**Folding footrest for seated guitar players**

**Who needs it and why**
- Classical guitar and erhu players raise one foot so that the thigh carries the instrument.
- They carry the footrest to lessons and concerts with the instrument.

**What it must do**
- Offer at least three heights. The lowest is 130 mm or less and the highest 180 mm or more, under the ball of the foot.
- Keep the toe end slightly raised at every height, by 12° at most.
- Give a flat tread of at least 200 x 60 mm.
- Change height and fold by hand, with no tools and no loose pieces.
- Keep it from flopping about when it is picked up.

**Fit and mass**
- Folded, it goes into a bag pocket of 310 x 170 x 30 mm.
- Mass: 700 g at most.

**Loads and surroundings**
- A resting leg weighs up to 150 N. The footrest must bear 300 N anywhere on the tread without lasting bend, losing its height or tipping.
- It must stand on a flat floor without rocking: 1 mm gap at most under any foot.
- It is used indoors all year, from dry winter heating to damp summers.

**Business**
- 20,000 a year.
- A cheap accessory: cost matters more than refinement.
- We are a general small-goods maker. We cut, machine, form, join and finish wood, metal and plastics, and we buy mouldings, castings, stock material and standard hardware from the usual suppliers.

# The design

**A tall stand in a 30 mm pocket**

The tread must stand 180 mm up, yet the whole product must fold to 30 mm. It must also stay within 12° of level. A board hinged at the floor and propped up folds well, but 180 mm of height at 200 mm from the hinge means a slope of 64°. Both ends of the board have to rise together.

Two crossed leg frames do that. The board hinges on the head of one frame and hooks over a rod at the head of the other. Spreading their feet lowers both heads.

The board could fold on top of the legs, but 21 mm legs and a 20 mm board make 41 mm. So the inner frame nests inside the outer one and the board lies down inside both, giving a pack 21 mm thick. Because the board then occupies the space between the pivots, no axle can cross there. Each side gets its own short screw.

**Holding the height**

Clamping the pivots would give any height, but 300 N over the front feet, 107 mm from the pivots, puts 16 N·m on each side. At a friction of 0.3 and a mean radius of 7 mm that needs 7.6 kN of clamping. On a 21 mm disc this is 24 MPa, more than beech bears across its grain.

Slots under the board lock by shape instead. The catch rod tries to move toward the toe, the slot stops it, and the board becomes a tie. The feet then need no grip on the floor to stop the legs spreading.

The hinge is 96 mm from the pivot and the catch rod 133 mm, so the toe end always stands higher. Slots at 18 mm pitch put the tread 123, 160, 187 and 208 mm above the floor, measured over the catch rod. Three slots would pass 180 mm too; the fourth costs one more cut and suits taller players.

Each slot is 10 mm wide and 13 mm deep, with a round roof. Lifting the toe by about 5° frees the 8 mm rod.

**The spreading force**

The lowest setting is the worst. With the foot over the front feet, the rear feet carry nothing, so the force on the catch rod must point through the pivots. The rod is 122 mm out from them and 53 mm above. It carries about 327 N downward, so the thrust is 327 x 122 / 53 = 750 N, and the total about 820 N.

- **Last tooth:** 750 N over 9 x 74 mm is a mean shear of 1.1 MPa along the grain, which beech bears easily.
- **Board:** 7 mm of wood remains above each slot. With 300 N over the slot nearest the hinge and the last slot hooked, the foot gives 12 N·m and the offset thrust 5.7 N·m. Over 604 mm³ that is about 29 MPa, with 1.5 MPa of tension. Beech breaks at around 100 MPa.
- **Legs:** 150 N at 107 mm gives 16 N·m. The 21 x 18 mm section keeps about 1,130 mm³ at the pivot recess, so it sees 14 MPa. A load on one side edge puts nine tenths on one inner leg, which then sees about 25 MPa.
- **Catch rod:** it spans 20 mm from the board's edge to the outer leg on each side. The leg is taken to carry it 7 mm inside the seat and to give no clamping. A load on one side edge, 37 mm off the middle of the 128 mm span, puts 79% of the 820 N on one end. A 6 mm rod would then see 650 N x 27 mm / 21.2 mm³ = 830 MPa, and cold-drawn C45 yields at 565 MPa or more. The catch rod is therefore 8 mm thick: 650 x 27 / 50.3 = 350 MPa.
- **Hinge rod:** only 1 mm separates the board from the inner legs, so 6 mm is enough. The same load puts 680 N on one end: 680 x 8 / 21.2 = 260 MPa.

Making the other three rods 8 mm as well would add 60 g and use up the mass allowance.

**Beech and drawn wire**

Beech is cheap, needs no moulds, and is hard enough for the rod seats. Their mouths see an estimated 40 MPa at most along the grain, where beech bears 50 to 60; pine would have little or nothing in hand.

The board is sawn from planed stock with its grain lengthwise, then chamfered, rounded and slotted on the router. Its 6.5 mm hinge bore is over 11 diameters deep, so it is drilled from both edges in a jig.

All four legs share one chamfered section. The inner legs have their seats and nut recess in one face, so they need one clamping. The outer legs are turned over for the screw's counterbore. Wood is sanded and varnished, with seats and bores left bare.

The rods are drawn wire: 6 mm in two lengths, 104 and 142 mm, and 8 mm for the catch rod, also 142 mm long. All are chamfered, knurled for 12 mm at each end and zinc plated. They enter 15 mm blind seats by 14 mm, with 0.15 mm of epoxy around them. No rod reaches the bottom, so rod length does not set frame width.

**Pivots that keep their drag**

Each pivot is a bought M6 x 30 screw with 20 mm of plain shank. This carries the outer leg over its full 9.2 mm of wood and the inner leg over 7.5 mm. A lock nut sits in a hexagon seat in the inner leg, 2.5 mm below the face that the board passes. The screw's tip also stays inside the leg.

The wood between head and nut moves about 0.3 mm through the year. A curved spring washer takes that up, on a steel washer that protects the wood. A 1 mm nylon washer keeps the varnished legs apart.

The board's width can change by about 1.3 mm, so it has 1 mm of play on each side.

**Folding sets the stance**

Folded, the inner legs lie between the outer frame's rods. Their feet reach 127.8 mm from the pivot and the catch rod's surface is at 129 mm. Longer inner legs would strike it. This leaves the front feet 13 to 15 mm behind the catch rod, and the tread overhangs them by 23 to 73 mm.

**Assembly**

1. Glue both short rods into one inner leg and push its nut into the seat.
2. Slide the board onto the hinge rod, slots downward.
3. Glue on the second inner leg in a flat fixture, with 1 mm shims beside the board, and push in its nut.
4. Glue the long rods into one outer leg. Add a nylon washer, the inner frame, the other nylon washer and the second outer leg, with guide pins in the pivots.
5. While the epoxy is wet, replace the pins with screws and washers and set the drag. The pivots thus set the outer frame's width.
6. Try all four slots, check for rocking, and fold.

**Check against the brief**

- **Heights:** met; four, from 123 to 208 mm, where 130 and 180 are asked. The steps are uneven, about 37, 27 and 21 mm, because the slots are evenly spaced.
- **Slope:** met; 4.1° to 10.0°, toe up, with 12° allowed.
- **Flat tread:** met; 222 x 70 mm against 200 x 60. The inner legs' heads stand about 4 mm above it beside the heel in the highest setting.
- **No tools or loose pieces:** met; the board lifts off the catch rod by hand, and every piece stays joined to the footrest.
- **No flopping about when picked up:** missed. The pivots' drag should hold the legs, which is to be tested, but nothing holds the board down: it swings out if the footrest is turned over. The slots need a spring catch that grips the 8 mm catch rod at every height and the 6 mm rod at the inner feet when folded, and lets go by hand.
- **Pocket:** met as modelled; 277 x 150 x 21 mm in 310 x 170 x 30. The fold-out feet and the spring catch must fit in too.
- **Mass:** met; 0.672 litres of beech at 0.72 kg/litre is 484 g, the rods 133 g and the hardware about 24 g, so about 640 g of the 700 allowed, before those feet and the catch.
- **300 N without lasting bend:** to be tested. By calculation the catch rod holds a load between the feet even on one side edge, with 350 MPa against 565. It also has enough in hand for the feet asked for below: with them, a toe-end load raises the 820 N to about 1,040 N (370 down, 970 along), and a side edge puts 79% of it on one end, so 820 x 27 / 50.3 = 440 MPa. Its seat mouths would rise from 40 to about 51 MPa, which beech may not bear, so the seats have to be worked out again with the feet.
- **300 N anywhere without tipping or losing height:** missed. A load on the toe end alone, ahead of the front feet, tips it. This comes from the flat fold. The inner legs need fold-out feet that reach at least 73 mm further forward and meet the floor at all four heights, though the legs turn by 24° between the lowest and the highest; their fold, thrust and mass, with about 60 g left for them and the catch, have to be worked out. A load on the last 12 mm or so of the heel end, behind the hinge, lifts the slots off the rod; a resting foot bears further forward. The spring catch must hold them down: 300 x 13 / 155 = 25 N.
- **Rocking:** all four feet touch at nominal sizes; to be tested on assembled pieces.
- **Seasonal movement:** the board's play covers it; pivot drag is to be tested.
- **Cost:** not costed; the pieces, the gluing and the two missing devices have to be priced at 20,000 a year.

This is a footrest and no step. A person standing on it in a low setting can bend the catch rod: 800 N on one side edge gives 350 x 800 / 300 = 930 MPa, and about 107 at its seat mouths. The hinge rod would see 260 x 800 / 300 = 690 MPa. As someone will stand on it, both rods must be thicker or of stronger steel, and the catch rod's seats lined with metal. Any mass this adds comes out of the same 60 g. Then the whole footrest must be tested under an adult's weight, and strengthened where it gives way: 800 N also takes the slotted board from about 30 MPa to 80.

The model that follows does not yet have the fold-out feet, the spring catch, or the stronger rods and lined seats; all of them hold up its release.

design.py (build123d, millimetres) builds the pieces and their assembly, and ends with product, the parts list, where each made piece names the folder of its shop programs. Its other words: bodies: what moves as one, the first standing still; joins: how the copies of a body hold; joints: a tree, each at 0 in the pose drawn; after: joints that move first; holds_by: the pair that keeps a setting, or hand, or load; lifted: off the floor for this move; flexible: thin and springy; stops: copies that meet at the end of a range; order: each copy with the way it comes from, and how far; show: about six seconds of the product at work; carries: the load of its use; yearly: how many are made in a year; spec: the ratings, loads, sizes and flows of such a product.

FILE: design.py
"""Folding beech footrest: a slotted board on two crossed leg frames, with four heights."""
from math import acos, asin, atan2, degrees, radians, sin

from build123d import *


# Foot board
BOARD_L, BOARD_W, BOARD_T = 234, 74, 20
EDGE_CHAMFER = 2  # on the long edges of board and legs
NOSE_R, LIP_R = 8, 4  # the large and the small rounding at each end
SLOTS, SLOT_PITCH, SLOT_W, SLOT_DEPTH = 4, 18, 10, 13
TOE_TO_SLOT = 14
HEEL_TO_HINGE = 11
HINGE_BORE = 6.5
SIDE_PLAY = 1  # on each side: the board's width moves 1.3 through the year

# Legs, measured from the pivot
LEG_W, LEG_T = 21, 18
OUTER_FOOT, OUTER_HEAD = 130, 147
OUTER_END_R = 11.5
INNER_FOOT, INNER_HEAD = 127.5, 110  # both ends fold past the long rods, with 1.2 or more to spare
INNER_FOOT_R, INNER_CORNER_R = 10, 2
HEAD_EASE, HEAD_EASE_R = 6, 16  # the corner of the inner leg beside the player's heel
PIVOT_TO_HINGE = 96

# Rods of C45 wire as cold drawn, which yields at 565 MPa or more. In the lowest setting the proof load
# of 300 N, on one side edge, bends the catch rod with 350 MPa and presses the mouths of its seats with 40 at most
ROD_D, ROD_CHAMFER = 6, 0.5
CATCH_D = 8  # the catch rod alone is thicker: at 6 a load on one side edge would bend it
ROD_INSET = 14  # from the ends of the outer leg
BEARING_ANGLE = 60  # the spreading legs push the catch rod about this far round the roof, toward the toe
ROD_GRIP = 14  # length of rod in each seat
KNURL_L = 12  # a diamond knurl on each end keys the epoxy, centres the rod and lets the air out
GLUE_LINE, END_ROOM = 0.15, 1  # room for epoxy round the rod and under its end

# Pivots: part-threaded M6 furniture screws; both legs bear on the plain shank
SCREW_D, SCREW_PITCH, SCREW_L, SCREW_TIP = 6, 1, 30, 0.6
THREAD_L = 10
PAN_D, PAN_H, PAN_RIM, PAN_TOP_D, PAN_R = 10, 4, 2.5, 7, 3
CROSS_D, CROSS_W, CROSS_DEPTH, BLADE_SLOT_DEPTH = 6.5, 1.4, 3, 1.5
PIVOT_HOLE = 6.3
POCKET_D = 11.5  # counterbores for head and nut
SCREW_SINK, NUT_MOUTH = 8.8, 4  # their depths

# DIN 985 M6 lock nut. A hexagon seat below its counterbore holds it, so nut and screw turn with the inner leg
NUT_AF, NUT_CORNERS, NUT_HEX_H = 10, 11.1, 4
NUT_H, NUT_COLLAR_D, NUT_EDGE = 6, 9.6, 0.5
NUT_INSERT_D, NUT_INSERT_SINK = 7.5, 0.4  # the nylon ring, inside the collar's rolled rim
NUT_SEAT_AF, NUT_SEAT_R, NUT_SINK = 10.1, 1.5, 8.5  # the screw stands two pitches out of the nut

# Washers for M6, as outside diameter and thickness
WASHER_BORE = 6.4
NYLON_D, NYLON_T = 12, 1  # between the legs
WASHER_D, WASHER_T = 11, 1.6  # ISO 7092, on the wood under the head
SPRING_D, SPRING_T = 11, 0.5  # DIN 137 A, keeps the drag while the clamped wood moves 0.3 through the year
SPRING_H, SPRING_FREE_H = 0.7, 1.1  # its height as fitted and free

# Sizes that follow
INNER_Y = BOARD_W / 2 + SIDE_PLAY  # inside faces of the legs
OUTER_Y = INNER_Y + LEG_T + NYLON_T
WASHER_Y = OUTER_Y + LEG_T - SCREW_SINK
SEAT_D, SEAT_DEPTH = ROD_D + 2 * GLUE_LINE, ROD_GRIP + END_ROOM
CATCH_SEAT_D = CATCH_D + 2 * GLUE_LINE
SHORT_ROD_L, LONG_ROD_L = 2 * (INNER_Y + ROD_GRIP), 2 * (OUTER_Y + ROD_GRIP)
PIVOT_TO_CATCH = OUTER_HEAD - ROD_INSET
OUTER_SEATS = (ROD_INSET - OUTER_FOOT, PIVOT_TO_CATCH)
HEEL_X, TOE_X = -HEEL_TO_HINGE, BOARD_L - HEEL_TO_HINGE
SLOT_X = [TOE_X - TOE_TO_SLOT - k * SLOT_PITCH for k in reversed(range(SLOTS))]
INNER_SEATS = (-PIVOT_TO_HINGE, SLOT_X[-1] - PIVOT_TO_HINGE)  # folded, the foot rod lies in the last slot
ROOF_Z = SLOT_DEPTH - (BOARD_T + SLOT_W) / 2  # centre of the slots' round roofs
LEFT, RIGHT = 1, -1  # side of the player, as the sign of y


def strip_section(width, height):
    with BuildSketch() as section:
        Rectangle(width, height)
        chamfer(section.vertices(), EDGE_CHAMFER)
    return section.sketch


def cheek(side):
    """The broad face of a leg that looks to that side."""
    return Plane((0, side * LEG_T / 2, 0), x_dir=(1, 0, 0), z_dir=(0, side, 0))


def far_corners(outline, slope):
    """The two corners on the rising (1) or the falling (-1) diagonal of an outline."""
    corners = outline.vertices().sort_by(Axis((0, 0, 0), (1, slope, 0)))
    return [corners.first, corners.last]


def make_foot_board():
    """Origin on the hinge, toe toward +x."""
    with BuildPart() as board:
        with BuildSketch(Plane.YZ.offset(HEEL_X)):
            add(strip_section(BOARD_W, BOARD_T))
        extrude(amount=BOARD_L)
        with BuildSketch(Plane.XZ) as outline:
            with Locations((HEEL_X, 0)):
                Rectangle(BOARD_L, BOARD_T, align=(Align.MIN, Align.CENTER))
            fillet(far_corners(outline, -1), NOSE_R)  # over the heel, under the toe
            fillet(far_corners(outline, 1), LIP_R)
        extrude(amount=BOARD_W, both=True, mode=Mode.INTERSECT)
        with BuildSketch(Plane.XZ):
            with Locations([(x, -BOARD_T / 2) for x in SLOT_X]):
                SlotOverall(2 * SLOT_DEPTH, SLOT_W, rotation=90)
        extrude(amount=BOARD_W, both=True, mode=Mode.SUBTRACT)
        with Locations(Plane.XZ):
            Hole(HINGE_BORE / 2)
    return board.part


def outer_leg_outline():
    with BuildSketch() as outline:
        with Locations(((OUTER_HEAD - OUTER_FOOT) / 2, 0)):
            SlotOverall(OUTER_FOOT + OUTER_HEAD, 2 * OUTER_END_R)
    return outline.sketch


def make_outer_leg():
    """Origin on the pivot, head toward +x, rod seats toward +y."""
    with BuildPart() as leg:
        with BuildSketch(Plane.YZ.offset(-OUTER_FOOT)):
            add(strip_section(LEG_T, LEG_W))
        extrude(amount=OUTER_FOOT + OUTER_HEAD)
        with BuildSketch(Plane.XZ):
            add(outer_leg_outline())
        extrude(amount=LEG_T, both=True, mode=Mode.INTERSECT)
        for x, diameter in zip(OUTER_SEATS, (SEAT_D, CATCH_SEAT_D)):
            with Locations(cheek(LEFT)), Locations([(x, 0)]):
                Hole(diameter / 2, SEAT_DEPTH)
        with Locations(cheek(RIGHT)):
            CounterBoreHole(PIVOT_HOLE / 2, POCKET_D / 2, SCREW_SINK)
    return leg.part


def inner_leg_outline():
    edge = LEG_W / 2
    with BuildSketch() as outline:
        with BuildLine():
            sides = Polyline((-INNER_HEAD, edge - HEAD_EASE), (-INNER_HEAD, -edge), (INNER_FOOT, -edge),
                             (INNER_FOOT, edge), (HEAD_EASE - INNER_HEAD, edge))
            RadiusArc(sides @ 0, sides @ 1, HEAD_EASE_R)
        make_face()
        fillet(far_corners(outline, -1)[1], INNER_FOOT_R)
        fillet(far_corners(outline, 1), INNER_CORNER_R)
    return outline.sketch


def make_inner_leg(side):
    """Origin on the pivot, foot toward +x; rod seats and nut face the board."""
    with BuildPart() as leg:
        with BuildSketch(Plane.YZ.offset(-INNER_HEAD)):
            add(strip_section(LEG_T, LEG_W))
        extrude(amount=INNER_HEAD + INNER_FOOT)
        with BuildSketch(Plane.XZ):
            add(inner_leg_outline())
        extrude(amount=LEG_T, both=True, mode=Mode.INTERSECT)
        with Locations(cheek(-side)):
            CounterBoreHole(PIVOT_HOLE / 2, POCKET_D / 2, NUT_MOUTH)
            with Locations([(x, 0) for x in INNER_SEATS]):
                Hole(SEAT_D / 2, SEAT_DEPTH)
        with BuildSketch(cheek(-side)) as nut_seat:
            RegularPolygon(NUT_SEAT_AF / 2, 6, major_radius=False)
            fillet(nut_seat.vertices(), NUT_SEAT_R)
        extrude(amount=-NUT_SINK, mode=Mode.SUBTRACT)
    return leg.part


def make_left_inner_leg():
    return make_inner_leg(LEFT)


def make_right_inner_leg():
    return make_inner_leg(RIGHT)


def make_rod(length, diameter=ROD_D):
    with BuildPart() as rod:
        with BuildSketch(Plane.XZ):
            Circle(diameter / 2)
        extrude(amount=length / 2, both=True)
        chamfer(rod.edges().filter_by(GeomType.CIRCLE), ROD_CHAMFER)
    return rod.part


def make_long_rod():
    return make_rod(LONG_ROD_L)


def make_catch_rod():
    return make_rod(LONG_ROD_L, CATCH_D)


def make_short_rod():
    return make_rod(SHORT_ROD_L)


def make_pivot_screw():
    with BuildPart() as recess:
        with BuildSketch(Plane.XY.offset(PAN_H)):
            Rectangle(CROSS_D, CROSS_W)
            Rectangle(CROSS_W, CROSS_D)
            RegularPolygon(1.5 * CROSS_W, 4)
        extrude(amount=-CROSS_DEPTH)
        with Locations((0, 0, PAN_H - CROSS_DEPTH / 2)):
            Cone(CROSS_W / 2, CROSS_D / 2, CROSS_DEPTH, mode=Mode.INTERSECT)
    with BuildPart() as screw:
        with BuildSketch(Plane.XZ):
            with BuildLine():
                sides = Polyline((PAN_TOP_D / 2, PAN_H), (0, PAN_H), (0, -SCREW_L), (SCREW_D / 2, -SCREW_L),
                                 (SCREW_D / 2, 0), (PAN_D / 2, 0), (PAN_D / 2, PAN_RIM))
                RadiusArc(sides @ 0, sides @ 1, PAN_R)
            make_face()
        revolve(axis=Axis.Z)
        chamfer(screw.faces().sort_by(Axis.Z)[0].edges(), SCREW_TIP)
        add(recess.part, mode=Mode.SUBTRACT)
        with BuildSketch(Plane.XY.offset(PAN_H)):
            Rectangle(2 * PAN_D, CROSS_W)
        extrude(amount=-BLADE_SLOT_DEPTH, mode=Mode.SUBTRACT)
    return screw.part


def make_lock_nut():
    with BuildPart() as nut:
        with BuildSketch():
            Circle(NUT_CORNERS / 2)
        extrude(amount=NUT_HEX_H)
        chamfer(nut.edges().filter_by(GeomType.CIRCLE), NUT_EDGE)
        with BuildSketch():
            RegularPolygon(NUT_AF / 2, 6, major_radius=False)
        extrude(amount=NUT_HEX_H, mode=Mode.INTERSECT)
        with BuildSketch():
            Circle(NUT_COLLAR_D / 2)
        extrude(amount=NUT_H)
        fillet(nut.faces().sort_by(Axis.Z)[-1].edges(), NUT_EDGE)
        with Locations((0, 0, NUT_H)):
            CounterBoreHole(SCREW_D / 2, NUT_INSERT_D / 2, NUT_INSERT_SINK)
    return nut.part


def make_washer(diameter, thickness):
    with BuildPart() as washer:
        with BuildSketch():
            Circle(diameter / 2)
            Circle(WASHER_BORE / 2, mode=Mode.SUBTRACT)
        extrude(amount=thickness)
    return washer.part


def make_spring_washer():
    """Curved, as fitted: its rim bears on the seat washer and its crown on the screw's head."""
    bow = SPRING_H - SPRING_T
    radius = SPRING_D ** 2 / (8 * bow) + bow / 2
    with BuildPart() as washer:
        with BuildSketch(Plane.XZ):
            with Locations((0, bow - radius)):
                Circle(radius + SPRING_T)
                Circle(radius, mode=Mode.SUBTRACT)
        extrude(amount=SPRING_D, both=True)
        Cylinder(SPRING_D / 2, SPRING_D, mode=Mode.INTERSECT)
        Hole(WASHER_BORE / 2)
    return washer.part


def corner(a, b, opposite):
    """The angle between sides a and b of a triangle."""
    return degrees(acos((a * a + b * b - opposite * opposite) / (2 * a * b)))


def setting(slot):
    """With the catch rod in that slot: how far the frames, and the board, are turned from folded."""
    rod = Vector(SLOT_X[slot], ROOF_Z) + Vector(0, (SLOT_W - CATCH_D) / 2).rotate(Axis.Z, -BEARING_ANGLE)
    return (180 - corner(PIVOT_TO_HINGE, PIVOT_TO_CATCH, rod.length),
            corner(PIVOT_TO_HINGE, rod.length, PIVOT_TO_CATCH) - degrees(atan2(rod.Y, rod.X)))


OPENING, BOARD_ANGLE = setting(2)
OUTER_SOLE = Vector(OUTER_END_R - OUTER_FOOT, 0, 0)
INNER_SOLE = Vector(INNER_FOOT - INNER_FOOT_R, 0, INNER_FOOT_R - LEG_W / 2).rotate(Axis.Y, OPENING)
STANCE = INNER_SOLE - OUTER_SOLE
LEAN = degrees(atan2(-STANCE.Z, STANCE.X) + asin((INNER_FOOT_R - OUTER_END_R) / STANCE.length))
WIDE = Location((0, 0, OUTER_END_R - OUTER_SOLE.rotate(Axis.Y, -LEAN).Z), (0, -LEAN, 0))
NARROW = WIDE * Rot(Y=OPENING)
BOARD = NARROW * Pos(X=-PIVOT_TO_HINGE) * Rot(Y=-BOARD_ANGLE)


def on_pivots(y, outward=1, frame=WIDE):
    """Two places on the pivot axis, y from the middle, with z pointing outward (1) or inward (-1)."""
    return [frame * Location((0, side * y, 0), (-90 * side * outward, 0, 0)) for side in (RIGHT, LEFT)]


if __name__ == "__main__":
    outer_leg, long_rod, short_rod = make_outer_leg(), make_long_rod(), make_short_rod()
    screw, nut, spring_washer = make_pivot_screw(), make_lock_nut(), make_spring_washer()
    seat_washer, friction_washer = make_washer(WASHER_D, WASHER_T), make_washer(NYLON_D, NYLON_T)
    assembly = Compound(children=[
        BOARD * make_foot_board(),  # Foot board-1
        WIDE * Pos(Y=-OUTER_Y - LEG_T / 2) * outer_leg,  # Outer leg-1
        WIDE * Pos(Y=OUTER_Y + LEG_T / 2) * Rot(X=180) * outer_leg,  # Outer leg-2
        NARROW * Pos(Y=-INNER_Y - LEG_T / 2) * make_right_inner_leg(),  # Right inner leg-1
        NARROW * Pos(Y=INNER_Y + LEG_T / 2) * make_left_inner_leg(),  # Left inner leg-1
        WIDE * Pos(X=OUTER_SEATS[0]) * long_rod,  # Long rod-1
        WIDE * Pos(X=PIVOT_TO_CATCH) * make_catch_rod(),  # Catch rod-1
        *[NARROW * Pos(X=x) * short_rod for x in INNER_SEATS],  # Short rod
        *[place * screw for place in on_pivots(WASHER_Y + WASHER_T + SPRING_H)],  # Pivot screw
        *[place * spring_washer for place in on_pivots(WASHER_Y + WASHER_T)],  # Spring washer
        *[place * seat_washer for place in on_pivots(WASHER_Y)],  # Seat washer
        *[place * friction_washer for place in on_pivots(INNER_Y + LEG_T)],  # Friction washer
        *[place * nut for place in on_pivots(INNER_Y + NUT_SINK, -1, NARROW)],  # Lock nut
    ])

HIGHEST = {"scissor": setting(0)[0] - OPENING, "lift": setting(0)[1] - BOARD_ANGLE}
UNHOOKED = 30
TOUCHING = (BOARD_T + ROD_D) / 2  # from the board's middle plane to a rod that lies against it
TOUCHING_CATCH = (BOARD_T + CATCH_D) / 2  # the same for the catch rod
THROWN_BACK = 180 - BOARD_ANGLE - degrees(asin(TOUCHING / (-OUTER_SEATS[0] - PIVOT_TO_HINGE)))
PIVOT_TO_BOARD = PIVOT_TO_HINGE * sin(radians(BOARD_ANGLE + UNHOOKED))
PAST_HIGHEST = BOARD_ANGLE + UNHOOKED - OPENING + degrees(asin((PIVOT_TO_BOARD - TOUCHING_CATCH) / PIVOT_TO_CATCH))
PAST_FLAT = BOARD_ANGLE + UNHOOKED - OPENING - 180 - degrees(asin((PIVOT_TO_BOARD + TOUCHING) / OUTER_SEATS[0]))
FROM_LEFT, FROM_RIGHT = [0, LEFT, 0], [0, RIGHT, 0]

product = {
    "name": "Folding guitar footrest",
    "yearly": 20000,
    "pieces": {
        "Foot board": {"folder": "foot_board", "material": "beech", "finish": "beech"},
        "Outer leg": {"folder": "outer_leg", "material": "beech", "finish": "beech"},
        "Left inner leg": {"folder": "left_inner_leg", "material": "beech", "finish": "beech"},
        "Right inner leg": {"folder": "right_inner_leg", "material": "beech", "finish": "beech"},
        "Long rod": {"folder": "long_rod", "material": "steel C45", "finish": "zinc steel"},
        "Catch rod": {"folder": "catch_rod", "material": "steel C45", "finish": "zinc steel"},
        "Short rod": {"folder": "short_rod", "material": "steel C45", "finish": "zinc steel"},
        "Pivot screw": {"bought": f"furniture screw M{SCREW_D} x {SCREW_L}, part-threaded, pan head {PAN_D} with cross recess and slot",
                        "material": "steel", "finish": "zinc steel",
                        "threads": [{"male": True, "d": SCREW_D, "pitch": SCREW_PITCH,
                                     "from": [0, 0, -SCREW_L], "to": [0, 0, THREAD_L - SCREW_L]}]},
        "Lock nut": {"bought": f"nylon-insert lock nut DIN 985 M{SCREW_D}", "material": "steel", "finish": "zinc steel",
                     "threads": [{"male": False, "d": SCREW_D, "pitch": SCREW_PITCH,
                                  "from": [0, 0, 0], "to": [0, 0, NUT_HEX_H]}]},
        "Spring washer": {"bought": f"curved spring washer DIN 137 A {WASHER_BORE} x {SPRING_D} x {SPRING_T}, free height {SPRING_FREE_H}",
                          "material": "spring steel", "finish": "zinc steel", "flexible": True},
        "Seat washer": {"bought": f"small washer ISO 7092, {WASHER_BORE} x {WASHER_D} x {WASHER_T}",
                        "material": "steel", "finish": "zinc steel"},
        "Friction washer": {"bought": f"plastic washer M{SCREW_D}, {WASHER_BORE} x {NYLON_D} x {NYLON_T}, thin, nylon",
                            "material": "pa66", "finish": "white nylon"},
    },
    "bodies": {
        "wide frame": ["Outer leg-1", "Outer leg-2", "Long rod-1", "Catch rod-1"],
        "narrow frame": ["Left inner leg-1", "Right inner leg-1", "Short rod-1", "Short rod-2",
                         "Lock nut-1", "Lock nut-2", "Pivot screw-1", "Pivot screw-2", "Spring washer-1", "Spring washer-2"],
        "board": ["Foot board-1"],
    },
    "joins": [[rod, leg, "glue"] for rod in ("Long rod-1", "Catch rod-1") for leg in ("Outer leg-1", "Outer leg-2")]
    + [[f"Short rod-{k}", leg, "glue"] for k in (1, 2) for leg in ("Left inner leg-1", "Right inner leg-1")],
    "joints": [
        # The rod in its slot keeps each height; unhooked or folded, the drag of the spring washers holds the frames
        # The pivots have no stops: their range is as far as the frames turn under the board while a hand holds it up
        # The footrest is lifted to fold it; for a change of height its feet may also slide on the floor
        {"name": "scissor", "type": "hinge", "on": "wide frame", "moves": "narrow frame", "at": WIDE.position,
         "axis": [0, 1, 0], "range": [PAST_FLAT, PAST_HIGHEST], "after": {"lift": UNHOOKED}, "lifted": True,
         "holds_by": ["Catch rod-1", "Foot board-1"]},
        # This is the range when folded; standing, the board lies on the catch rod and swings back to the floor
        {"name": "lift", "type": "hinge", "on": "narrow frame", "moves": "board", "at": BOARD.position,
         "axis": [0, -1, 0], "range": [-BOARD_ANGLE, THROWN_BACK], "after": {"scissor": -OPENING}, "holds_by": "hand"},
    ],
    "stops": [{"joint": "lift", "at": -BOARD_ANGLE, "between": ["Foot board-1", "Short rod-2"]},
              {"joint": "lift", "at": THROWN_BACK, "between": ["Foot board-1", "Long rod-1"]}],
    # No rod bottoms in its seat: shims beside the board set the narrow frame's width, and the
    # pivot screws, driven while the long rods' epoxy is wet, set the wide frame's.
    # Guide pins hold the friction washers in line until the screws go in
    "order": [
        {"put": ["Outer leg-1"]},
        {"put": ["Long rod-1", "Catch rod-1"], "from": FROM_LEFT, "travel": 20},
        {"put": ["Friction washer-1"], "from": FROM_LEFT, "travel": 25},
        {"group": "narrow frame", "steps": [
            {"put": ["Right inner leg-1"]},
            {"put": ["Short rod-1", "Short rod-2", "Lock nut-1"], "from": FROM_LEFT, "travel": 20},
            {"put": ["Foot board-1"], "from": FROM_LEFT, "travel": 95},
            {"put": ["Left inner leg-1"], "from": FROM_LEFT, "travel": 20},
            {"put": ["Lock nut-2"], "from": FROM_RIGHT, "travel": 20}]},
        {"put": ["@narrow frame"], "from": FROM_LEFT, "travel": 135},
        {"put": ["Friction washer-2"], "from": FROM_LEFT, "travel": 25},
        {"put": ["Outer leg-2"], "from": FROM_LEFT, "travel": 30},
        *[{"put": [f"{piece}-{k}"], "from": way, "travel": 40}
          for k, way in ((2, FROM_LEFT), (1, FROM_RIGHT)) for piece in ("Seat washer", "Spring washer", "Pivot screw")],
    ],
    "show": [
        {"move": {"lift": UNHOOKED}, "seconds": 0.7},
        {"move": {"scissor": HIGHEST["scissor"]}, "seconds": 0.8},
        {"move": {"lift": HIGHEST["lift"]}, "seconds": 0.7},
        {"move": {"lift": UNHOOKED}, "seconds": 0.5},
        {"move": {"scissor": -OPENING}, "seconds": 1.2},
        {"move": {"lift": -BOARD_ANGLE}, "seconds": 0.8},
        {"move": {"lift": UNHOOKED}, "seconds": 0.7},
        {"move": {"scissor": 0}, "seconds": 0.9},
        {"move": {"lift": 0}, "seconds": 0.6},
    ],
    "carries": [{"on": ["Foot board-1"], "newtons": 300}],
    "spec": {"size": [None, 150, None], "grams": 640},
}
